Subject: kick-off, rotary encoder module with push function

Hobbyists, schools and labs want a small knob control that they can wire to a microcontroller in a minute, to scroll through a menu and press to confirm. We will make 1,000,000 a year at a factory cost of €0.40 or less. The encoder itself must be ours, not bought in.

**Use**
- Turns without end, with 24 to 36 countable clicks a turn. Direction comes from two signals a quarter cycle apart, within 20 electrical degrees.
- Click torque 3 to 15 mN m. A press takes 3 to 6 N over 0.3 to 0.8 mm.
- Runs on 5 V, draws at most 2 mA, and needs no extra components.
- Lasts 15,000 turns and 20,000 presses, indoors, in light dust.

**Fits**
- Five jumper leads, with sockets for 0.64 mm square pins at 2.54 mm pitch.
- Either two M2.5 screws with 5 mm heads into spacers, or a panel up to 3 mm thick. The panel nut is M7 x 0.75, 2.5 mm thick with its washer. The panel has a slot against twisting, 2.2 x 1 mm, centred 6.3 mm from the hole.
- Push-on knobs with a 6 mm D bore, 4.5 mm over the flat and 10 mm deep.

**Limits**
- 36 x 21 mm in plan, pins included. At most 12 mm behind the panel's back face, lead ends included.
- 8 g, because we ship by air.
- Held by its board alone, the shaft must survive a 50 N push, an 80 N pull and 20 N sideways at its end.
- Lead-free soldering throughout.

We have presses and a toolroom, plastic and rubber moulding, turning, milling and board assembly. Regular suppliers cover extrusions, sintered parts, circuit boards, wire forms, magnets, castings, plating and standard electronic parts.

# The design

I start with the current. An optical encoder's emitter alone wants several milliamps, and the limit is 2 mA for everything. Sliding contacts need only pull-ups: three 10 kilohm chip resistors draw 3 x 5 V / 10 kΩ = 1.5 mA with every contact closed. They sit under the board and belong to the circuit layout, not the mechanical drawing.

The mechanical cases are 20 N at the end of a long shaft, an 80 N pull, a 50 N push, and 15,000 turns of 30 clicks, which is 450,000 flexes of whatever makes the click. Heights below count from the board's top face.

**Pressing without disturbing the count**

The shaft has to turn the code track and also move down. If the track moved with it, the contact fingers would follow through 0.5 mm on top of their 0.3 mm preload. They already bear about 400 MPa at 0.3 mm, so they would see over 1,000 MPa. The rotor therefore stays at its height, and the shaft slides through it. The shaft ends in a 3.0 mm spindle, 1.5 mm across two flats, in a 1.55 mm slot.

The switch goes under the rotor. A common ready-made tactile switch is 4.3 mm tall. A bought snap dome on a thin moulded base takes 1.6 mm, from 1.4 to 3.0 mm. The panel's back sits at 6.6 mm and the leads end at -3.5 mm, 10.1 mm in all; with all else unchanged, the tactile switch would make it 12.8 mm, over the limit. The dome has four legs and snaps at 4 N. Its legs stand on four contacts at 2.45 mm, and a fifth contact at the centre lies 0.07 mm lower, so the dome must pass flat before it closes. An acetal button carries the push from spindle to dome. The dome ends the stroke with 0.2 mm still free under the shaft's shoulder, so the shoulder cannot keep the switch from closing.

**Two signals from opposite sides**

A click for every full cycle would need at least 24 spokes. The rotor's hub has 0.05 mm of play, so it can sit 0.025 mm off centre. With fingers on opposite sides of a 3.5 mm track, that shifts one signal against the other by 2 x 0.025 / 3.5 rad = 0.8°, or 20 electrical degrees with 24 spokes, which is the whole allowance. With 15 spokes and two clicks a cycle it is 12. I take 15 spokes and 30 detents.

Fingers a quarter pitch apart would be 0.37 mm apart, less than one finger's 0.4 mm width. Moved a pitch further, 30° apart, they would lie one behind the other, cross the hub or be too short to flex, because all of them come from one lead row. At 7¾ pitches, 186°, they run straight along either side of the hub. The price is that any wobble counts twice. A third finger stays on the continuous ring. At each click both signal fingers rest 3° from the nearest spoke edge.

The fingers are silvered phosphor bronze, 0.15 mm thick, stamped in one lead frame and moulded flat into the contact base. They are bent up through windows afterwards. The code plate is the same strip, moulded flush into an acetal rotor. Both bases are glass-filled PBT, to stand the heat of lead-free soldering at their leads.

**The click**

The rotor rests on a land of only 2 mm radius, and the teeth are at about 3.4 mm. A single leaf pressing on one side would tip it. A flat ring spring with two opposite noses presses evenly, and its 1.2 N in all outweighs the three fingers' 0.4 N. On a crest I estimate 1.1 N a nose. With 35° flanks and greased friction of 0.15, torque is 2 x 1.1 N x 3.4 mm x tan 43.5° = 7 mN m.

**Holding on to the shaft**

The 3.45 mm journal runs in a 3.5 mm reamed bore. Sideways load bends it at the bore's mouth: 20 N x 12.8 mm / 4.0 mm³ = 64 MPa, easy for 6061-T6. A brass shaft would serve too, but at 0.37 cm³ it weighs 3.1 g against 1.0 g, and that takes the module past 8 g. A soft stainless ring closed in a groove takes the pull.

The bushing could be turned in brass, but its flange needs pockets, a chamber and an anti-twist tab. Die-cast zinc gives all of these in one shot, thread included, and serves the €0.40. The thread has to be cast anyway, because the tab stands in the way of a threading die. Two slides form it, the chamber has 2° of draft, and only the bore is machined. Seven millimetres of thread takes a 3 mm panel and the 2.5 mm nut and washer.

The thin leads cannot hold the encoder. Sixteen newtons each, on strips that overhang the base by up to 1.8 mm, would bend them at thousands of MPa. So a tinned steel frame, 0.5 mm thick, passes under the stack. Four straps go up into the flange, where their forks are spread, and two legs go down into the board. Pulling straight up, each leg bears 40 N / 0.5 mm² = 80 MPa. Sideways, the body rocks on its far feet: 20 N x 26.2 mm / 9.05 mm = 58 N on one leg, 116 MPa. Both loads also bend the frame's floor between straps and legs, and I expect it to yield there first. In the pull, the floor beside a leg sees 20 N x 1.95 mm / 0.11 mm³ = 350 MPa, and DC01 yields at 280 MPa or less.

**The board**

Upright header pins would reach about 8.5 mm and hit a panel at 6.6 mm, so the header is angled. Screws on both sides of the 11.7 mm body would need 21.7 mm with their heads, and 21 mm is allowed. Both go along one edge. The board is 1.6 mm FR4, 26.4 x 18.6 mm. Header, dome and resistors are bought.

**Assembly**

Everything but the frame, the ring and the spring drops in from above. The dome goes in the switch base, then the contact base, the button and the greased rotor. Separately, the shaft goes into the bushing, the ring is closed from below, and grease holds the spring in its seats. This head goes on two pegs, the frame comes up from below, and its forks are spread. Encoder and header are then soldered to the board.

**Check**

- Volume, and an encoder of our own: met. Its pieces are stamped, moulded, cast or turned, which suits a million a year, and only the snap dome is bought.
- Cost: not costed. The cast thread, shared lead frames and clinched frame serve it, but €0.40 isn't shown until pieces, plating, assembly and testing are priced.
- Endless turning, 24 to 36 clicks: met, 30 and no stop.
- Quarter cycle within 20°: missed over the full moulding tolerance. It is 12° with the play as drawn. Beyond 0.04 mm off centre it fails, and 0.1 mm of tolerance on both hub and bore allows 0.125 mm, or 61°. Direction still reads correctly up to 0.18 mm. Fingers bent out of place count the same way. The moulds and the bending tool must be tuned and every waveform tested.
- Click torque: to be tested, estimated at 7 mN m. Run dry, the rotor may hang on a crest.
- Press: to be tested, nominally 4 N and 0.5 mm. Loose tolerances may use up the 0.05 mm of preload and leave end play, so the heights from dome to ring need a tolerance sum before release.
- Current, and no extra components: met, 1.5 mA, once the circuit layout puts the pull-ups on the board.
- Jumper leads, panel, nut, slot and knob: met. Five 0.64 mm pins stand 2.54 mm apart, the 2 x 0.7 mm tab enters the slot, and the 6 mm shaft is 4.5 mm over its flat, which is 10 mm long.
- Screws: met, but tight. The heads clear the flange by 0.15 mm and overhang the board's edge by 0.4 mm.
- Plan: met, 31.9 x 18.6 mm. Depth behind the panel: met, 10.1 mm.
- Mass: met, 6 to 7 g.
- Push, pull and side load: not shown, and to be tested once the frame is changed. Its floor is likely to take a lasting set in the pull, and more so sideways. It must be thicker, or the legs nearer the straps. The 50 N push is thin at the button, where the 0.8 mm centre contact presses back through the dome with 50 N / 0.5 mm² = 100 MPa. Acetal yields at about 65 MPa, so that contact must be wider.
- Life and soldering: to be tested. The detent spring's fatigue stress has yet to be worked out.
- Dust: to be tested. There is no seal, only close fits and grease.

design.py (build123d, millimetres) builds the pieces and their assembly, and ends with product, the parts list, where each made piece names the folder of its shop programs. Its other words: bodies: what moves as one, the first standing still; joins: how the copies of a body hold; joints: a tree, each at 0 in the pose drawn; holds_by: the pair that keeps a setting, or hand, or load; flexible: thin and springy; stops: copies that meet at the end of a range; followers: pushed along until they touch; springs: their two ends; order: each copy with the way it comes from, and how far; show: about six seconds of the product at work; stands: false if it is held, hung or bolted down; mounted: what a wall, door or bench holds; set: formed after fitting; bends: pressed aside as the other moves; in_place: wound, tied or threaded where it sits; yearly: how many are made in a year; spec: the ratings, loads, sizes and flows of such a product; turn: leaves its place by turning.

FILE: design.py
"""Rotary encoder module: an 11 mm contact encoder with push switch, on a board with a five-way angled header."""
from math import ceil, cos, radians, sin, tan

from build123d import *

# Heights count from the board's top face, x and y from the shaft's axis.

# Board
BOARD_L, BOARD_W, BOARD_T = 26.4, 18.6, 1.6
BOARD_AT = (-2.5, 1.3)
MOUNT_D, MOUNT_Y = 2.7, 8.5  # for M2.5 screws
MOUNT_X = (5.7, -8.3)
LEAD_HOLE, LEAD_L = 1.0, 3.5
LEAD_PITCH, ENCODER_ROW = 2.5, 8.1
SWITCH_ROW = -7.0

# Header: 2.54 mm pitch with 0.64 mm square pins, for jumper sockets
HEADER_X, HEADER_Y, HEADER_PITCH, HEADER_WAYS, HEADER_H = -13.4, 0.2, 2.54, 5, 2.5
HEADER_PAD, HEADER_PAD_H = 1.9, 0.15
PIN_W, PIN_Z, PIN_REACH, PIN_TAIL, PIN_R = 0.64, 4.0, 7.8, 3.0, 0.9

# Bushing: M7 x 0.75 for a panel nut; its helix is drawn, since the die casts it
FLANGE_L, FLANGE_W, FLANGE_Z, FLANGE_TOP = 13.2, 11.7, 4.2, 6.2
SEAT_D, SEAT_TOP = 10, 6.6
THREAD_D, THREAD_PITCH, THREAD_L, THREAD_CHAMFER = 7, 0.75, 7, 0.35
BUSH_TOP, CREST_R = SEAT_TOP + THREAD_L, THREAD_D / 2 - 0.05  # tolerance class 6g
TAB_X, TAB_T, TAB_W, TAB_H = 6.3, 0.7, 2, 1.1
EAR_W, EAR_OUT = 4, 0.5
POCKET_L, POCKET_Y, POCKET_Z = 4, 5.05, 4.9
LEDGE_Y, LEDGE_Z = 4.75, 5.8
RIB_X, RIB_W, RIB_H = 5.7, 7.4, 0.3
BORE_D, BORE_CHAMFER, RING_ROOM_D, RING_TOP = 3.5, 0.2, 5.3, 6.3
CHAMBER_D, CEILING, DRAFT = 9.2, 5.7, 2
PEGS, PEG_D, PEG_H = [(-4.6, -3.7), (4.6, 3.7)], 1.2, 0.8
FIT, PLAY = 0.1, 0.15  # gap a side between pieces that nest; whole gap where one slides through another
CLOSE = 0.05  # whole gap in the fits that time the contacts: journal, spindle, hub and the spring's ears

# Shaft: 6 mm with a flat at 4.5 mm, for a push-on knob
SHAFT_D, SHAFT_TOP, SHAFT_CHAMFER, OVER_FLAT = 6, 26.2, 0.5, 4.5
NIB_D, NIB_H = 1, 0.1  # left by parting off
SHAFT_TURN, STROKE = 96, 0.5
SHOULDER_Z = BUSH_TOP + STROKE + 0.2  # it stays clear, so that the switch always closes
FLAT_L = 10
JOURNAL_D = BORE_D - CLOSE
GROOVE_D, GROOVE_W, COLLAR_Z = 2.7, 0.5, 5.5
SPINDLE_D, SPINDLE_FLATS, SPINDLE_Z, LEAD_IN = 3.0, 1.5, 3.9, 0.15  # 2.2 degrees of play in all

# Retaining ring: a soft flat C, stamped wide enough to pass the collar and closed while the shaft is pushed in
RING_W, RING_T, RING_ARC, RING_OPEN_D = 0.8, 0.4, 345, JOURNAL_D + FIT
GROOVE_Z = RING_TOP - RING_T  # its lower wall, on which the ring bears

# Rotor and code plate: 15 pulses and 30 detents a turn. Their own heights count from the code face
PULSES, DETENTS = 15, 30
ROTOR_Z, ROTOR_R, ROTOR_T, HUB_D, HUB_BORE, HUB_L = 4.0, 4.2, 0.85, 4.2, 3.2, 0.55
HUB_MOUTH = 3.6  # the bore flares, and leads the button back in after a press
TOOTH_R, TOOTH_L, TOOTH_TIP, FLANK, CREST_ROUND = 2.7, 1, 1.08, 35, 0.05  # TOOTH_TIP: the V's apex, at its inner end
TOOTH_RISE = 3  # degrees; the crests rise outward as the bent spring does
CODE_BORE_R, CODE_RING_R, SPOKE_R = 1.9, 3.05, 3.85
KEYS, KEY_R, HOLD_R, HOLD_D = 3, 4.45, 2.2, 0.7  # the mould nests three long spokes, and three pins hold the ring down

# Detent spring: a ring with two round-nosed ribs that press on the rotor's teeth
SPRING_OD, SPRING_ID, SPRING_T, SPRING_EAR_W, SPRING_L = 8.9, 7.7, 0.2, 1.2, 10.2
LOBE_X, LOBE_D, LOBE_BLEND = 3.5, 1.8, 1.2
EAR_BLEND = 0.3  # at the ears' roots, where the ring bends most, and at the mouths of their seats
BUMP_X, BUMP_L, BUMP_W, BUMP_H = 3.4, 0.6, SPRING_T, 1.2 * SPRING_T  # no narrower or deeper than spring temper bears
NOSE_R = BUMP_W / 2 / tan(radians(22.5))  # one round from wall to wall
SEAT_R = BUMP_X - BUMP_L / 2  # where a nose meets the valley first
VALLEY = TOOTH_TIP + (SEAT_R - TOOTH_R) * tan(radians(TOOTH_RISE)) - SEAT_R * tan(radians(180 / DETENTS)) * tan(radians(FLANK))
SPRING_PRELOAD = 0.2
SPRING_Z = ROTOR_Z + VALLEY + NOSE_R / cos(radians(FLANK)) - NOSE_R + BUMP_H - SPRING_PRELOAD

# Contact base and switch base
BASE_L, BASE_W, BASE_Z, SPLIT_Z, SEAM = 12.6, 11.5, 1.4, 2.75, 0.05
FOOT_X, FOOT_Y, FOOT_W, POST_W, POST_Z = 5.4, 4.15, 1.4, 1.6, 1.0
SKIRT_Y, SKIRT_Z = 5.05, 1.1
LUG_X, LUG_W, LUG_Z = 5.6, 2.5, 0.6
FLOOR_Z, FLOOR_TOP, VAULT_D = 3.05, ROTOR_Z - FIT, 7  # the floor that carries the rotor's bearing
WINDOWS = [(-1.2, 4.1, -4, -2.9), (-1.2, 4.1, 2.1, 4), (-1.2, 1.2, 0, 4)]  # (x0, x1, y0, y1) round the wipers

# Terminals
STRIP_T, STRIP_R, STRIP_W, LEG_W = 0.15, 0.3, 1.7, 0.8
LEG_RIB_W, LEG_RIB_H, LEG_RIB_Z = 0.2, 0.1, (-2.8, 2.4)
TERMINAL_Z, LEG_Z = 3.5, 1.9  # top face; where the leg narrows
ANCHOR_X, BAR_X = 5.4, 4.5
WIPER_W, WIPER_ROOT, CREST_SLOPE, CREST_L = 0.4, 3.6, 35, 0.6  # formed through the windows after moulding
WIPER_FREE = 4.5  # degrees of preload: 0.3 mm and 0.14 N on the code plate
TRACK_R, COMMON_Y = 3.5, 2.6
WIPER_ANGLE = 7.75 * 360 / PULSES / 2  # A and B lie 7 3/4 spoke pitches apart
WIPER_X, WIPER_Y = TRACK_R * cos(radians(WIPER_ANGLE)), TRACK_R * sin(radians(WIPER_ANGLE))

# Push switch: a four-legged snap dome stands on four contacts, and ends the stroke on a lower fifth
PAD_Z, PAD_W, RIM_AT, TIE_X, TIE_W = 2.25, 1.9, 2.95, -5.7, 0.8  # the pads lie flush in the well's floor
CONTACT_D, RIM_H, CENTRE_H = 0.8, 0.2, 0.13
RIM_CONTACTS = [(x, y, RIM_H) for x in (-RIM_AT, RIM_AT) for y in (-RIM_AT, RIM_AT)]
CENTRE_CONTACTS = [(0, 0, CENTRE_H)]
PROPS, PROP_D = [(-2, 0), (RIM_AT, 0), (0, RIM_AT), (0, -RIM_AT)], 1
DOME_D, DOME_H, DOME_T, DOME_WAIST, SCALLOP_R, DOME_Z = 8.5, 0.48, 0.08, 6, 6, PAD_Z + RIM_H
WELL_W = 7.2  # square, so that the legs stay on their contacts
BUTTON_D, BUTTON_Z, PIP_D, CROWN_H = HUB_BORE - PLAY, 3.15, 1.6, 0.1
PIP_Z = PAD_Z + CENTRE_H + DOME_T + STROKE  # 0.05 into the free dome, which holds the shaft up with about 1 N

# Frame
FRAME_T, FRAME_R = 0.5, 0.25
STRAP_X, STRAP_Y, STRAP_W, STRAP_TOP = 3.4, 5.25, 2.2, 4.0  # STRAP_Y: the inner face
NECK_W, PRONG_W, PRONG_L, PRONG_R, PRONG_SPREAD = 1.6, 0.55, 1.15, 0.25, 35
FORK_ROOT = POCKET_Z - PLAY / 2 / tan(radians(PRONG_SPREAD)) - STRAP_TOP  # the spread prongs bear on the notch's edges
STAY_Y, STAY_W, STAY_Z, STAY_PIN_W, STAY_HOLE = 4.2, 2.6, 0.1, 1, 1.4  # two solder legs under the body
DECK_W, RELIEF_Y = 9.6, 3.55  # the floor runs out to the straps, and is cut back only beside the legs

CROSS_L = 2 * (FOOT_X - POST_W / 2 - FIT)  # frame and switch base pass between the posts
CROSS_W = 2 * (FOOT_Y - POST_W / 2 - FIT)
STAY_LEADS = [(0, n * STAY_Y) for n in (-1, 1)]
HEADER_LEADS = [(HEADER_X, HEADER_Y + (n - HEADER_WAYS // 2) * HEADER_PITCH) for n in range(HEADER_WAYS)]
ENCODER_LEADS = [(ENCODER_ROW, n * LEAD_PITCH) for n in (-1, 0, 1)]
SWITCH_LEADS = [(SWITCH_ROW, n * LEAD_PITCH) for n in (-1, 1)]
ON_FLOOR = (Align.CENTER, Align.CENTER, Align.MIN)


def level(z):
    return Plane.XY.offset(z)


def bent_strip(line, radius, thickness):
    """The edge view of a strip that is bent along the corners of its middle line."""
    with BuildSketch() as edge:
        with BuildLine():
            FilletPolyline(line, radius=radius + thickness / 2)
        trace(line_width=thickness)
    return edge.sketch


def two_flats(diameter, across):
    """A circle with two flats along y."""
    with BuildSketch() as section:
        Circle(diameter / 2)
        Rectangle(across, diameter, mode=Mode.INTERSECT)
    return section.sketch


def rectangles(spans):
    """An outline made of rectangles (x0, x1, y0, y1)."""
    with BuildSketch() as outline:
        for x0, x1, y0, y1 in spans:
            with Locations((x0, y0)):
                Rectangle(x1 - x0, y1 - y0, align=Align.MIN)
    return outline.sketch


def make_board():
    with BuildPart() as board:
        with BuildSketch():
            with Locations(BOARD_AT):
                Rectangle(BOARD_L, BOARD_W)
            with Locations([(x, MOUNT_Y) for x in MOUNT_X]):
                Circle(MOUNT_D / 2, mode=Mode.SUBTRACT)
            with Locations(ENCODER_LEADS + SWITCH_LEADS + HEADER_LEADS):
                Circle(LEAD_HOLE / 2, mode=Mode.SUBTRACT)
            with Locations(STAY_LEADS):
                Circle(STAY_HOLE / 2, mode=Mode.SUBTRACT)
        extrude(amount=BOARD_T)
    return board.part


def make_header_strip():
    ways = GridLocations(0, HEADER_PITCH, 1, HEADER_WAYS).local_locations
    with BuildSketch() as block:
        Rectangle(HEADER_H, HEADER_PITCH)
        chamfer(block.vertices(), 0.35)
    with BuildPart() as strip:
        with BuildSketch():
            with Locations(ways):
                add(block.sketch)
        extrude(amount=HEADER_H - HEADER_PAD_H)
        with BuildSketch(level(HEADER_H)):
            with Locations(ways), Locations(((HEADER_H - HEADER_PAD) / 2, 0)):
                RectangleRounded(HEADER_PAD, HEADER_PAD, 0.3)
        extrude(amount=-HEADER_PAD_H)
        with Locations(ways):
            Box(PIN_W, PIN_W, HEADER_H, align=ON_FLOOR, mode=Mode.SUBTRACT)
    return strip.part


def make_header_pin():
    edge = bent_strip([(0, -PIN_TAIL), (0, PIN_Z), (-PIN_REACH, PIN_Z)], PIN_R - PIN_W / 2, PIN_W)
    with BuildPart() as pin:
        with BuildSketch(Plane.XZ):
            add(edge)
        extrude(amount=PIN_W / 2, both=True)
        chamfer(pin.faces().sort_by(Axis.X)[0].edges() + pin.faces().sort_by(Axis.Z)[0].edges(), 0.15)
    return pin.part


def thread_groove():
    """One turn of the 60 degree groove of M7 x 0.75. It is cast, since the tab leaves no room for a threading tool."""
    root_r, root_w = CREST_R - 0.58 * THREAD_PITCH, THREAD_PITCH / 5
    mouth_r = CREST_R + 0.03
    mouth_w = root_w + 2 * (mouth_r - root_r) * tan(radians(30))
    with BuildPart() as groove:
        with BuildLine():
            Helix(THREAD_PITCH, THREAD_PITCH, CREST_R)
        with BuildSketch(Plane.XZ):
            Polygon((root_r, root_w / 2), (root_r, -root_w / 2), (mouth_r, -mouth_w / 2), (mouth_r, mouth_w / 2), align=None)
        sweep(is_frenet=True)
    return groove.part


def make_bushing():
    groove = thread_groove()
    with BuildPart() as bushing:
        with BuildSketch(level(FLANGE_Z)):
            RectangleRounded(FLANGE_L, FLANGE_W, 0.6)
            with Locations((-FLANGE_L / 2, 0)):
                RectangleRounded(2 * EAR_OUT, EAR_W, 0.3)
        extrude(amount=FLANGE_TOP - FLANGE_Z)
        chamfer(bushing.edges().group_by(Axis.Z)[-1], 0.1)
        with Locations((TAB_X, 0, FLANGE_Z)):  # keeps the encoder from turning in a panel
            Box(TAB_T, TAB_W, FLANGE_TOP + TAB_H - FLANGE_Z, align=ON_FLOOR)
        with Locations((0, 0, FLANGE_TOP)):
            Cylinder(SEAT_D / 2, SEAT_TOP - FLANGE_TOP, align=ON_FLOOR)
            Cylinder(CREST_R, BUSH_TOP - FLANGE_TOP, align=ON_FLOOR)
        chamfer(bushing.edges().sort_by(Axis.Z)[-1], THREAD_CHAMFER)
        for turn in range(ceil(THREAD_L / THREAD_PITCH)):
            with Locations((0, 0, SEAT_TOP + (turn + 0.6) * THREAD_PITCH)):
                add(groove, mode=Mode.SUBTRACT)
        # Stepped pockets for the frame's forks, and notches for their necks
        for z, y, length in ((LEDGE_Z, LEDGE_Y, POCKET_L), (POCKET_Z, POCKET_Y, POCKET_L),
                             (FLANGE_Z, STRAP_Y - FIT, NECK_W + PLAY)):
            with BuildSketch(level(z)):
                with GridLocations(2 * STRAP_X, FLANGE_W, 2, 2):
                    Rectangle(length, FLANGE_W - 2 * y)
            extrude(amount=FLANGE_TOP - z, mode=Mode.SUBTRACT)
        with Locations((FLANGE_L / 2, 0, FLANGE_Z)):  # takes the rib of the contact base
            Box(FLANGE_L - 2 * (RIB_X - FIT), RIB_W + 2 * FIT, RIB_H, align=ON_FLOOR, mode=Mode.SUBTRACT)
        with BuildSketch(level(FLANGE_Z)):  # chamber for the rotor
            Circle(CHAMBER_D / 2)
        extrude(amount=CEILING - FLANGE_Z, taper=DRAFT, mode=Mode.SUBTRACT)
        with BuildSketch(level(SPRING_Z + SPRING_T)):  # seats that funnel the spring's ears
            Rectangle(SPRING_EAR_W + CLOSE, SPRING_L + CLOSE)
        extrude(amount=FLANGE_Z - SPRING_Z - SPRING_T, taper=-3 * DRAFT, mode=Mode.SUBTRACT)
        upright = bushing.edges(Select.LAST).filter_by_position(Axis.Z, FLANGE_Z + FIT, SPRING_Z)
        fillet(upright.filter_by_position(Axis.Y, -CHAMBER_D / 2, CHAMBER_D / 2), EAR_BLEND)
        with Locations(level(FLANGE_Z)), Locations(PEGS):
            Cone(PEG_D / 2, PEG_D / 2 - CLOSE, PEG_H + 0.2, align=ON_FLOOR, mode=Mode.SUBTRACT)
        with Locations((0, 0, CEILING)):  # room for the retaining ring
            Cone(RING_ROOM_D / 2 + CLOSE, RING_ROOM_D / 2, RING_TOP - CEILING, align=ON_FLOOR, mode=Mode.SUBTRACT)
        with Locations((0, 0, BUSH_TOP)):
            CounterSinkHole(BORE_D / 2, BORE_D / 2 + BORE_CHAMFER, counter_sink_angle=90)
    return bushing.part


def make_shaft():
    with BuildPart() as shaft:
        with Locations((0, 0, SPINDLE_Z)):
            Cylinder(SPINDLE_D / 2, COLLAR_Z - SPINDLE_Z, align=ON_FLOOR)
            chamfer(shaft.edges().sort_by(Axis.Z)[0], LEAD_IN)
            Box(SPINDLE_FLATS, SHAFT_D, COLLAR_Z - SPINDLE_Z, align=ON_FLOOR, mode=Mode.INTERSECT)
        with BuildSketch(Plane.XZ) as half:
            Polygon((0, COLLAR_Z), (JOURNAL_D / 2, COLLAR_Z), (JOURNAL_D / 2, SHOULDER_Z),
                    (SHAFT_D / 2, SHOULDER_Z), (SHAFT_D / 2, SHAFT_TOP), (0, SHAFT_TOP), align=None)
            chamfer(half.vertices().group_by(Axis.Y)[-1].sort_by(Axis.X)[-1], SHAFT_CHAMFER)
            with Locations((GROOVE_D / 2, GROOVE_Z)):
                Rectangle(1, GROOVE_W, align=Align.MIN, mode=Mode.SUBTRACT)
        revolve(axis=Axis.Z)
        with Locations((0, 0, SHAFT_TOP)):
            Cylinder(NIB_D / 2, NIB_H, align=ON_FLOOR)
        with Locations((OVER_FLAT, 0, SHAFT_TOP - FLAT_L)):
            Box(SHAFT_D, SHAFT_D, FLAT_L, align=ON_FLOOR, mode=Mode.SUBTRACT)
    return shaft.part


def ring_arc(bore):
    """The degrees that the retaining ring spans when it is bent to this bore."""
    return RING_ARC * (GROOVE_D + RING_W) / (bore + RING_W)


def make_retaining_ring(bore=GROOVE_D):
    with BuildPart() as ring:
        with BuildSketch(Plane.XZ.rotated((0, 0, -ring_arc(bore) / 2))):
            with Locations((bore / 2, 0)):
                Rectangle(RING_W, RING_T, align=Align.MIN)
        revolve(axis=Axis.Z, revolution_arc=ring_arc(bore))
    return ring.part


def make_code_plate():
    flare = tan(radians(90 / PULSES))  # spokes and gaps are equally wide
    with BuildPart() as plate:
        with BuildSketch():
            Circle(CODE_RING_R)
            for count, reach in ((PULSES, SPOKE_R), (KEYS, KEY_R)):
                with PolarLocations(0, count, start_angle=180 / PULSES):
                    Polygon((0, 0), (reach, -reach * flare), (reach, reach * flare), align=None)
            Circle(CODE_BORE_R, mode=Mode.SUBTRACT)
        extrude(amount=STRIP_T)
    return plate.part


def detent_tooth():
    """One V tooth along x, whose foot is sunk in the rotor's disc."""
    height = TOOTH_TIP - ROTOR_T + FIT
    with BuildPart() as tooth:
        with BuildSketch(Plane.YZ.offset(TOOTH_R)) as section:
            half = height / tan(radians(FLANK))
            Polygon((-half, TOOTH_TIP - height), (half, TOOTH_TIP - height), (0, TOOTH_TIP), align=None)
            fillet(section.vertices().sort_by(Axis.Y)[-1], CREST_ROUND)
        extrude(amount=TOOTH_L, dir=(cos(radians(TOOTH_RISE)), 0, sin(radians(TOOTH_RISE))))
    return tooth.part


def make_rotor():
    plate, tooth = make_code_plate(), detent_tooth()
    with BuildPart() as rotor:
        Cylinder(ROTOR_R, ROTOR_T, align=ON_FLOOR)
        with Locations((0, 0, -HUB_L)):  # the hub runs in the contact base, and laps over the code plate's inner edge
            Cylinder(HUB_D / 2, HUB_L, align=ON_FLOOR)
            chamfer(rotor.edges().sort_by(Axis.Z)[0], FIT)
            Cone(HUB_MOUTH / 2, HUB_BORE / 2, HUB_L, align=ON_FLOOR, mode=Mode.SUBTRACT)
        with BuildSketch():
            add(two_flats(SPINDLE_D + FIT, SPINDLE_FLATS + CLOSE))
        extrude(amount=ROTOR_T, mode=Mode.SUBTRACT)
        chamfer(rotor.faces().sort_by(Axis.Z)[-1].inner_wires()[0].edges(), LEAD_IN)
        with PolarLocations(0, DETENTS, start_angle=180 / DETENTS):
            add(tooth)
        with Locations((0, 0, STRIP_T)), PolarLocations(HOLD_R, KEYS):  # left by the pins that hold the code plate down
            Cylinder(HOLD_D / 2, ROTOR_T, align=ON_FLOOR, mode=Mode.SUBTRACT)
        add(plate, mode=Mode.SUBTRACT)
    return rotor.part


def spring_rib():
    """The shape of the embossed rib, hanging from z = 0: walls at 45 degrees, and a nose that is round right across."""
    with BuildPart() as rib:
        with BuildSketch(Plane.YZ) as section:
            half = BUMP_W / 2 + BUMP_H
            Polygon((-half, 0), (0, -half), (half, 0), align=None)
            fillet(section.vertices().sort_by(Axis.Y)[0], NOSE_R)
        extrude(amount=BUMP_L, both=True)
        with BuildSketch(Plane.XZ):
            Trapezoid(BUMP_L + 2 * BUMP_H, BUMP_H + FIT, 45, rotation=180, align=(Align.CENTER, Align.MIN))
        extrude(amount=BUMP_L, both=True, mode=Mode.INTERSECT)
    return rib.part


def make_detent_spring():
    rib = spring_rib()
    with BuildSketch() as hole:
        Circle(SPRING_ID / 2)
        with GridLocations(2 * LOBE_X, 0, 2, 1):
            Circle(LOBE_D / 2, mode=Mode.SUBTRACT)
        fillet(hole.vertices().filter_by(lambda corner: abs(corner.Y) > FIT), LOBE_BLEND)
    with BuildPart() as spring:
        with BuildSketch() as outline:
            Circle(SPRING_OD / 2)
            Rectangle(SPRING_EAR_W, SPRING_L)
            fillet(outline.vertices().filter_by(lambda corner: FIT < abs(corner.Y) < SPRING_OD / 2), EAR_BLEND)
            add(hole.sketch, mode=Mode.SUBTRACT)
        extrude(amount=SPRING_T)
        for z, mode in ((0, Mode.ADD), (SPRING_T, Mode.SUBTRACT)):
            with Locations((BUMP_X, 0, z), (-BUMP_X, 0, z)):
                add(rib, mode=mode)
    return spring.part


def wiper_line():
    """Middle line (x, z) of an encoder terminal, from the wiper's tip over its crest to the end of the leg."""
    slope, z = radians(CREST_SLOPE), TERMINAL_Z - STRIP_T / 2
    crest = ROTOR_Z - STRIP_T - STRIP_R + (STRIP_R + STRIP_T / 2) / cos(slope)
    tip, knee = [(WIPER_X + side * CREST_L * cos(slope), crest - CREST_L * sin(slope)) for side in (-1, 1)]
    return [tip, (WIPER_X, crest), knee, (WIPER_ROOT, z), (ENCODER_ROW, z), (ENCODER_ROW, -LEAD_L)]


def switch_line():
    """Middle line (x, z) of a switch terminal, from its pad to the end of the leg."""
    z = PAD_Z - STRIP_T / 2
    return [(RIM_AT + PAD_W / 2, z), (SWITCH_ROW, z), (SWITCH_ROW, -LEAD_L)]


def wiper_plan(lead_y, wiper_y, bar_x):
    """Plan of an encoder terminal as rectangles (x0, x1, y0, y1): wiper, cross bar, wide strip."""
    ys = (wiper_y - WIPER_W / 2, wiper_y + WIPER_W / 2, lead_y - STRIP_W / 2, lead_y + STRIP_W / 2)
    return [(-TRACK_R, bar_x, *ys[:2]), (bar_x, bar_x + WIPER_W, min(ys), max(ys)), (bar_x, FLANGE_L, *ys[2:])]


def switch_plan(side, pads):
    """Plan of a switch terminal as rectangles (x0, x1, y0, y1): strip, stub of the tie that held it in the mould, pads."""
    strip = sorted(side * LEAD_PITCH + n * LEG_W / 2 for n in (-1, 1))
    stub = sorted(side * y for y in (LEAD_PITCH - LEG_W / 2, CROSS_W / 2))
    return [(-FLANGE_L, TIE_X, *strip), (TIE_X, TIE_X + TIE_W, *stub), *pads]


RIM_IN, RIM_OUT = RIM_AT - PAD_W / 2, RIM_AT + PAD_W / 2

CENTRE_PADS = [(TIE_X, TIE_X + TIE_W, 0, LEAD_PITCH), (TIE_X, PAD_W / 2, -PAD_W / 2, PAD_W / 2)]
RIM_PADS = [(TIE_X, 0, -LEAD_PITCH - LEG_W / 2, -LEAD_PITCH + LEG_W / 2), (-RIM_OUT, RIM_OUT, -RIM_OUT, -RIM_IN),
            (RIM_IN, RIM_OUT, -RIM_OUT, RIM_OUT), (-RIM_OUT, RIM_OUT, RIM_IN, RIM_OUT)]

# Each terminal: middle line, plan, y of its lead, height at which the leg narrows
TERMINAL_A = (wiper_line(), wiper_plan(-LEAD_PITCH, -WIPER_Y, ANCHOR_X), -LEAD_PITCH, LEG_Z)
TERMINAL_B = (wiper_line(), wiper_plan(LEAD_PITCH, WIPER_Y, ANCHOR_X), LEAD_PITCH, LEG_Z)
TERMINAL_C = (wiper_line(), wiper_plan(0, COMMON_Y, BAR_X), 0, LEG_Z)
CENTRE_TERMINAL = (switch_line(), switch_plan(1, CENTRE_PADS), LEAD_PITCH, LUG_Z)
RIM_TERMINAL = (switch_line(), switch_plan(-1, RIM_PADS), -LEAD_PITCH, LUG_Z)


def terminal(line, plan, lead_y, leg_z):
    """A strip bent along its middle line, cut to its plan above leg_z and to a narrow leg below."""
    edge, outline = bent_strip(line, STRIP_R, STRIP_T), rectangles(plan)
    with BuildPart() as piece:
        with BuildSketch(Plane.XZ):
            add(edge)
        extrude(amount=BASE_W / 2, both=True)
        with BuildSketch(level(leg_z)):
            add(outline)
        extrude(amount=FLANGE_Z, mode=Mode.INTERSECT)
        with Locations((line[-1][0], lead_y, -LEAD_L)):
            Box(STRIP_T, LEG_W, LEAD_L + leg_z, align=ON_FLOOR)
    return piece.part


def ribbed_terminal(line, plan, lead_y, leg_z):
    """An encoder terminal, whose thin leg is stiffened by an embossed rib."""
    plain = terminal(line, plan, lead_y, leg_z)
    with BuildPart() as piece:
        add(plain)
        for side, mode in ((1, Mode.ADD), (-1, Mode.SUBTRACT)):
            with BuildSketch(Plane.YZ.offset(ENCODER_ROW + side * STRIP_T / 2)):
                with Locations((lead_y, sum(LEG_RIB_Z) / 2)):
                    SlotOverall(LEG_RIB_Z[1] - LEG_RIB_Z[0] + 2 * LEG_RIB_H, LEG_RIB_W + 2 * LEG_RIB_H, rotation=90)
            extrude(amount=LEG_RIB_H, taper=45, mode=mode)
    return piece.part


def make_terminal_a():
    return ribbed_terminal(*TERMINAL_A)


def make_terminal_b():
    return ribbed_terminal(*TERMINAL_B)


def make_terminal_c():
    return ribbed_terminal(*TERMINAL_C)


def with_contacts(strip, contacts):
    """The strip of the push switch, with its contacts (x, y, height) embossed."""
    with BuildPart() as piece:
        add(strip)
        for x, y, height in contacts:
            for z, mode in ((PAD_Z, Mode.ADD), (PAD_Z - STRIP_T, Mode.SUBTRACT)):
                with Locations((x, y, z)):
                    Cone(CONTACT_D / 2 + height, CONTACT_D / 2, height, align=ON_FLOOR, mode=mode)
    return piece.part


def make_centre_terminal():
    return with_contacts(terminal(*CENTRE_TERMINAL), CENTRE_CONTACTS)


def make_rim_terminal():
    return with_contacts(terminal(*RIM_TERMINAL), RIM_CONTACTS)


def make_contact_base():
    terminals, windows = [make_terminal_a(), make_terminal_b(), make_terminal_c()], rectangles(WINDOWS)
    with BuildPart() as base:
        for inset, top in ((0, TERMINAL_Z - STRIP_T), (SEAM, FLANGE_Z)):  # it steps in at the mould's seam
            with BuildSketch(level(SPLIT_Z)):
                RectangleRounded(BASE_L, BASE_W - 2 * inset, 0.6)
                with GridLocations(2 * STRAP_X, BASE_W, 2, 2):  # grooves for the straps
                    Rectangle(STRAP_W + 2 * FIT, BASE_W - 2 * (STRAP_Y - FIT), mode=Mode.SUBTRACT)
            extrude(amount=top - SPLIT_Z)
        # Recess for the rotor, bearing for its hub, guide for the button, room over the dome
        for diameter, z, top in ((CHAMBER_D, FLOOR_TOP, FLANGE_Z), (HUB_D + CLOSE, ROTOR_Z - HUB_L, FLOOR_TOP),
                                 (HUB_BORE, FLOOR_Z, FLOOR_TOP), (VAULT_D, SPLIT_Z, FLOOR_Z)):
            with Locations((0, 0, z)):
                Cylinder(diameter / 2, top - z, align=ON_FLOOR, mode=Mode.SUBTRACT)
        for z, width in ((POST_Z, POST_W), (0, FOOT_W)):  # corner posts, and the feet under them
            with BuildSketch(level(z)):
                with GridLocations(2 * FOOT_X, 2 * FOOT_Y, 2, 2):
                    RectangleRounded(width, width, 0.3)
            extrude(amount=SPLIT_Z - z)
        with BuildSketch(level(SKIRT_Z)):  # skirts between the straps
            with GridLocations(0, SKIRT_Y + BASE_W / 2, 1, 2):
                Rectangle(2 * (STRAP_X - FIT) - STRAP_W, BASE_W / 2 - SKIRT_Y)
        extrude(amount=SPLIT_Z - SKIRT_Z)
        with Locations(((RIB_X + BASE_L / 2) / 2, 0, FLANGE_Z)):
            Box(BASE_L / 2 - RIB_X, RIB_W, RIB_H, align=ON_FLOOR)
        with Locations(level(FLANGE_Z)), Locations(PEGS):  # their roots centre the flange over the bearing
            Cone(PEG_D / 2, PEG_D / 2 - FIT, PEG_H, align=ON_FLOOR)
        with BuildSketch(level(SPLIT_Z)):  # the windows run up past the pegs, so that their steel draws
            add(windows)
        extrude(amount=FLANGE_Z + PEG_H - SPLIT_Z, mode=Mode.SUBTRACT)
        add(terminals, mode=Mode.SUBTRACT)
    return base.part


def make_switch_base():
    terminals = [make_centre_terminal(), make_rim_terminal()]
    with BuildPart() as base:
        with BuildSketch(level(BASE_Z)):
            Rectangle(BASE_L, CROSS_W)
            Rectangle(CROSS_L, 2 * (SKIRT_Y - FIT))
        extrude(amount=SPLIT_Z - BASE_Z)
        with BuildSketch(level(LUG_Z)):  # lugs that locate the frame
            with GridLocations(LUG_X + BASE_L / 2, 0, 2, 1):
                Rectangle(BASE_L / 2 - LUG_X, LUG_W)
        extrude(amount=BASE_Z - LUG_Z)
        with BuildSketch(level(PAD_Z)):  # well for the dome
            RectangleRounded(WELL_W, WELL_W, 0.4)
        extrude(amount=SPLIT_Z - PAD_Z, mode=Mode.SUBTRACT)
        for x, y, height in RIM_CONTACTS + CENTRE_CONTACTS:  # the melt backs each contact
            with Locations((x, y, PAD_Z - STRIP_T)):
                Cone(CONTACT_D / 2 + height, CONTACT_D / 2, height, align=ON_FLOOR)
        with Locations(level(BASE_Z)), Locations(PROPS):  # left by pins that press the pads against the steel
            Cylinder(PROP_D / 2, PAD_Z - STRIP_T - BASE_Z, align=ON_FLOOR, mode=Mode.SUBTRACT)
        add(terminals, mode=Mode.SUBTRACT)
    return base.part


def make_dome():
    radius = (DOME_D**2 / 4 + DOME_H**2) / (2 * DOME_H)
    with BuildPart() as dome:
        with Locations((0, 0, DOME_H - radius)):
            Sphere(radius + DOME_T, rotation=(90, 0, 0))
            Sphere(radius, rotation=(90, 0, 0), mode=Mode.SUBTRACT)
        with BuildSketch():
            Circle(DOME_D / 2)
            with PolarLocations(DOME_WAIST / 2 + SCALLOP_R, 4):
                Circle(SCALLOP_R, mode=Mode.SUBTRACT)
        extrude(amount=2 * DOME_H, both=True, mode=Mode.INTERSECT)
    return dome.part


def make_button():
    rim = SPINDLE_Z - CROWN_H  # it is crowned, so that the spindle turns on its middle
    with BuildPart() as button:
        with BuildSketch(Plane.XZ):
            with BuildLine():
                Polyline((0, SPINDLE_Z), (0, PIP_Z), (PIP_D / 2, PIP_Z), (BUTTON_D / 2, BUTTON_Z), (BUTTON_D / 2, rim))
                TangentArc((0, SPINDLE_Z), (BUTTON_D / 2, rim), tangent=(1, 0))
            make_face()
        revolve(axis=Axis.Z)
    return button.part


def frame_line(y, end):
    """Middle line (y, z) across the frame's floor, turned up or down at y on both sides as far as the height end."""
    z = BASE_Z - FRAME_T / 2
    return [(-y, end), (-y, z), (y, z), (y, end)]


STRAP_LINE, STAY_LINE = frame_line(STRAP_Y + FRAME_T / 2, STRAP_TOP), frame_line(STAY_Y, STAY_Z)


def fork(spread):
    """The top of a strap, from its shoulder up: a neck and two prongs, each turned outward by spread."""
    with BuildSketch() as top:
        with Locations((NECK_W / 2, FORK_ROOT)):
            Rectangle(PRONG_W, PRONG_L / 2, rotation=-spread, align=(Align.MAX, Align.MIN))
            RectangleRounded(PRONG_W, PRONG_L, PRONG_R, rotation=-spread, align=(Align.MAX, Align.MIN))
            if spread:
                Polygon((0, 0), (-PRONG_W * cos(radians(spread)), PRONG_W * sin(radians(spread))), (-PRONG_W, 0), align=None)
        mirror(about=Plane.YZ)
        Rectangle(NECK_W, FORK_ROOT, align=(Align.CENTER, Align.MIN))
    return top.sketch


def make_frame(spread=PRONG_SPREAD):
    straps, stays = [bent_strip(line, FRAME_R, FRAME_T) for line in (STRAP_LINE, STAY_LINE)]
    top = fork(spread)
    with BuildPart() as frame:
        with BuildSketch(level(BASE_Z)):
            Rectangle(BASE_L, CROSS_W)
            Rectangle(CROSS_L, DECK_W)
            with GridLocations(0, DECK_W, 1, 2):
                Rectangle(STAY_W + 2 * FRAME_T, DECK_W - 2 * RELIEF_Y, mode=Mode.SUBTRACT)
            with GridLocations(BASE_L, 0, 2, 1):  # notches for the lugs of the switch base
                Rectangle(BASE_L - 2 * (LUG_X - FIT), LUG_W + 2 * FIT, mode=Mode.SUBTRACT)
        extrude(amount=-FRAME_T)
        with BuildSketch(Plane.YZ.offset(STRAP_X), Plane.YZ.offset(-STRAP_X)):
            add(straps)
        extrude(amount=STRAP_W / 2, both=True)
        with BuildSketch(Plane.XZ.offset(STRAP_Y), Plane.XZ.offset(-STRAP_Y - FRAME_T)):
            with Locations((STRAP_X, STRAP_TOP), (-STRAP_X, STRAP_TOP)):
                add(top)
        extrude(amount=FRAME_T)
        with BuildSketch(Plane.YZ):  # solder legs, which take a pull or side load off the thin terminals
            add(stays)
        extrude(amount=STAY_W / 2, both=True)
        with Locations(level(-LEAD_L)), Locations(STAY_LEADS):
            Box(STAY_PIN_W, FRAME_T, LEAD_L + STAY_Z, align=ON_FLOOR)
    return frame.part


if __name__ == "__main__":
    on_board = Location((0, 0, LEAD_L))
    turned = Location((0, 0, LEAD_L), (0, 0, SHAFT_TURN))
    coded = Location((0, 0, LEAD_L + ROTOR_Z), (0, 0, SHAFT_TURN))
    pin = make_header_pin()
    assembly = Compound(children=[
        Location((0, 0, LEAD_L - BOARD_T)) * make_board(),  # Board-1
        Location((HEADER_X, HEADER_Y, LEAD_L)) * make_header_strip(),  # Header strip-1
        *[Location((x, y, LEAD_L)) * pin for x, y in HEADER_LEADS],  # Header pin
        on_board * make_frame(),  # Frame-1
        on_board * make_switch_base(),  # Switch base-1
        on_board * make_centre_terminal(),  # Centre terminal-1
        on_board * make_rim_terminal(),  # Rim terminal-1
        Location((0, 0, LEAD_L + DOME_Z)) * make_dome(),  # Dome-1
        on_board * make_button(),  # Button-1
        on_board * make_contact_base(),  # Contact base-1
        on_board * make_terminal_a(),  # Terminal A-1
        on_board * make_terminal_b(),  # Terminal B-1
        on_board * make_terminal_c(),  # Terminal C-1
        coded * make_rotor(),  # Rotor-1
        coded * make_code_plate(),  # Code plate-1
        Location((0, 0, LEAD_L + SPRING_Z)) * make_detent_spring(),  # Detent spring-1
        on_board * make_bushing(),  # Bushing-1
        turned * make_shaft(),  # Shaft-1
        Location((0, 0, LEAD_L + GROOVE_Z)) * make_retaining_ring(),  # Retaining ring-1
    ])

HEADER = "pin header 1x5, 2.54 mm pitch, angled"  # the kind whose pins bend above the bar
PINS = [f"Header pin-{n + 1}" for n in range(HEADER_WAYS)]
WIPERS = ["Terminal A-1", "Terminal B-1", "Terminal C-1"]
PADS = ["Centre terminal-1", "Rim terminal-1"]
UP, DOWN = [0, 0, 1], [0, 0, -1]

product = {
    "name": "Rotary encoder module",
    "yearly": 1000000,
    "pieces": {
        "Board": {"folder": "board", "material": "FR4", "finish": "black plastic"},  # black solder mask
        "Header strip": {"bought": HEADER, "material": "PBT-GF30", "finish": "black plastic"},
        "Header pin": {"bought": HEADER, "material": "brass C260", "finish": "tin"},
        "Frame": {"folder": "frame", "material": "steel DC01", "finish": "tin", "set": True},
        "Switch base": {"folder": "switch_base", "material": "PBT-GF30", "finish": "#17766c plastic"},
        "Centre terminal": {"folder": "centre_terminal", "material": "brass C260", "finish": "silver"},
        "Rim terminal": {"folder": "rim_terminal", "material": "brass C260", "finish": "silver"},
        "Dome": {"bought": "snap dome, four legs, 8.5 x 0.56 mm, 4 N, silvered", "material": "stainless spring steel 301",
                 "finish": "silver", "flexible": True},
        "Button": {"folder": "button", "material": "acetal (POM)", "finish": "white plastic"},
        "Contact base": {"folder": "contact_base", "material": "PBT-GF30", "finish": "#17766c plastic"},
        "Terminal A": {"folder": "terminal_a", "material": "phosphor bronze", "finish": "silver", "flexible": True},
        "Terminal B": {"folder": "terminal_b", "material": "phosphor bronze", "finish": "silver", "flexible": True},
        "Terminal C": {"folder": "terminal_c", "material": "phosphor bronze", "finish": "silver", "flexible": True},
        "Rotor": {"folder": "rotor", "material": "acetal (POM)", "finish": "black plastic"},
        "Code plate": {"folder": "code_plate", "material": "phosphor bronze", "finish": "silver"},
        "Detent spring": {"folder": "detent_spring", "material": "phosphor bronze", "finish": "bronze", "flexible": True},
        "Bushing": {"folder": "bushing", "material": "zinc", "finish": "zinc"},
        "Shaft": {"folder": "shaft", "material": "aluminium 6061-T6", "finish": "aluminium"},
        "Retaining ring": {"folder": "retaining_ring", "material": "stainless steel 304", "finish": "steel", "set": True},
    },
    "bodies": {"housing": ["Board-1"], "rotor": ["Rotor-1", "Code plate-1"],
               "shaft": ["Shaft-1", "Retaining ring-1"], "button": ["Button-1"]},
    "joins": [
        *[[lead, "Board-1", "solder"] for lead in [*PINS, *WIPERS, *PADS, "Frame-1"]],  # fillets undrawn
        *[["Contact base-1", lead, "overmould"] for lead in WIPERS],
        *[["Switch base-1", lead, "overmould"] for lead in PADS],
        ["Rotor-1", "Code plate-1", "overmould"],
        ["Retaining ring-1", "Shaft-1", "crimp"],
        ["Frame-1", "Bushing-1", "stake"],
    ],
    "joints": [
        # The rotor runs in the contact base and the shaft in the bushing; they turn as one by the spindle's flats.
        {"name": "turn", "type": "hinge", "on": "housing", "moves": "rotor", "at": [0, 0, LEAD_L + ROTOR_Z], "axis": UP,
         "holds_by": ["Detent spring-1", "Rotor-1"]},
        {"name": "push", "type": "slide", "on": "rotor", "moves": "shaft", "at": [0, 0, LEAD_L + SEAT_TOP], "axis": DOWN,
         "range": [0, STROKE]},
        {"name": "button", "type": "slide", "on": "housing", "moves": "button", "at": [0, 0, LEAD_L + SPINDLE_Z], "axis": DOWN,
         "range": [0, STROKE]},
    ],
    "stops": [{"joint": "push", "at": 0, "between": ["Retaining ring-1", "Bushing-1"]},
              {"joint": "push", "at": STROKE, "between": ["Shaft-1", "Button-1"]}],  # which bottoms the dome on the centre contact
    "followers": [{"joint": "button", "between": ["Button-1", "Shaft-1"], "toward": -1}],
    "springs": [{"copy": "Dome-1", "from": ["housing", [RIM_AT, RIM_AT, LEAD_L + DOME_Z]],
                 "to": ["button", [0, 0, LEAD_L + PIP_Z]]}],
    "bends": [["Detent spring-1", "Rotor-1"], ["Dome-1", "Button-1"],
              *[[wiper, track] for wiper in WIPERS for track in ("Code plate-1", "Rotor-1")]],
    "order": [
        {"put": ["Board-1"]},
        {"group": "encoder", "steps": [
            {"put": PADS},
            {"put": ["Switch base-1"], "in_place": "poured"},
            {"put": ["Dome-1"], "from": UP, "travel": 5},
            {"group": "contacts", "steps": [{"put": WIPERS}, {"put": ["Contact base-1"], "in_place": "poured"}]},
            {"put": ["@contacts"], "from": UP, "travel": 10},
            {"put": ["Button-1"], "from": UP, "travel": 5},
            {"group": "coded rotor", "steps": [{"put": ["Code plate-1"]}, {"put": ["Rotor-1"], "in_place": "poured"}]},
            {"put": ["@coded rotor"], "from": UP, "travel": 5},
            {"group": "head", "steps": [
                {"put": ["Bushing-1"]},
                {"put": ["Shaft-1"], "from": UP, "travel": 12},
                {"put": ["Retaining ring-1"], "from": DOWN, "travel": 5},
                {"put": ["Detent spring-1"], "from": DOWN, "travel": 5}]},
            {"put": ["@head"], "from": UP, "travel": 5},  # undrawn grease keeps the spring in its seats
            {"put": ["Frame-1"], "from": DOWN, "travel": 12}]},
        {"put": ["@encoder"], "from": UP, "travel": 8},
        {"put": ["Header strip-1", *PINS], "from": UP, "travel": 8},
    ],
    "show": [{"move": {"turn": -360}, "seconds": 2.5}, {"move": {"turn": -180}, "seconds": 1.5},
             {"move": {"push": STROKE}, "seconds": 0.8}, {"move": {"push": 0}, "seconds": 0.8}],
    "stands": False,
    "mounted": ["Board-1"],
    "spec": {"volts": 5, "size": [31.5, 19, 29.9], "grams": 6, "mates": [["Bushing-1", "M7x0.75"]],
             "loads": [{"joint": "push", "newtons": 50},
                       {"on": "Shaft-1", "newtons": 80, "way": UP, "at": [0, 0, LEAD_L + SHAFT_TOP]},
                       {"on": "Shaft-1", "newtons": 20, "way": [1, 0, 0], "at": [0, 0, LEAD_L + SHAFT_TOP]}]},
}
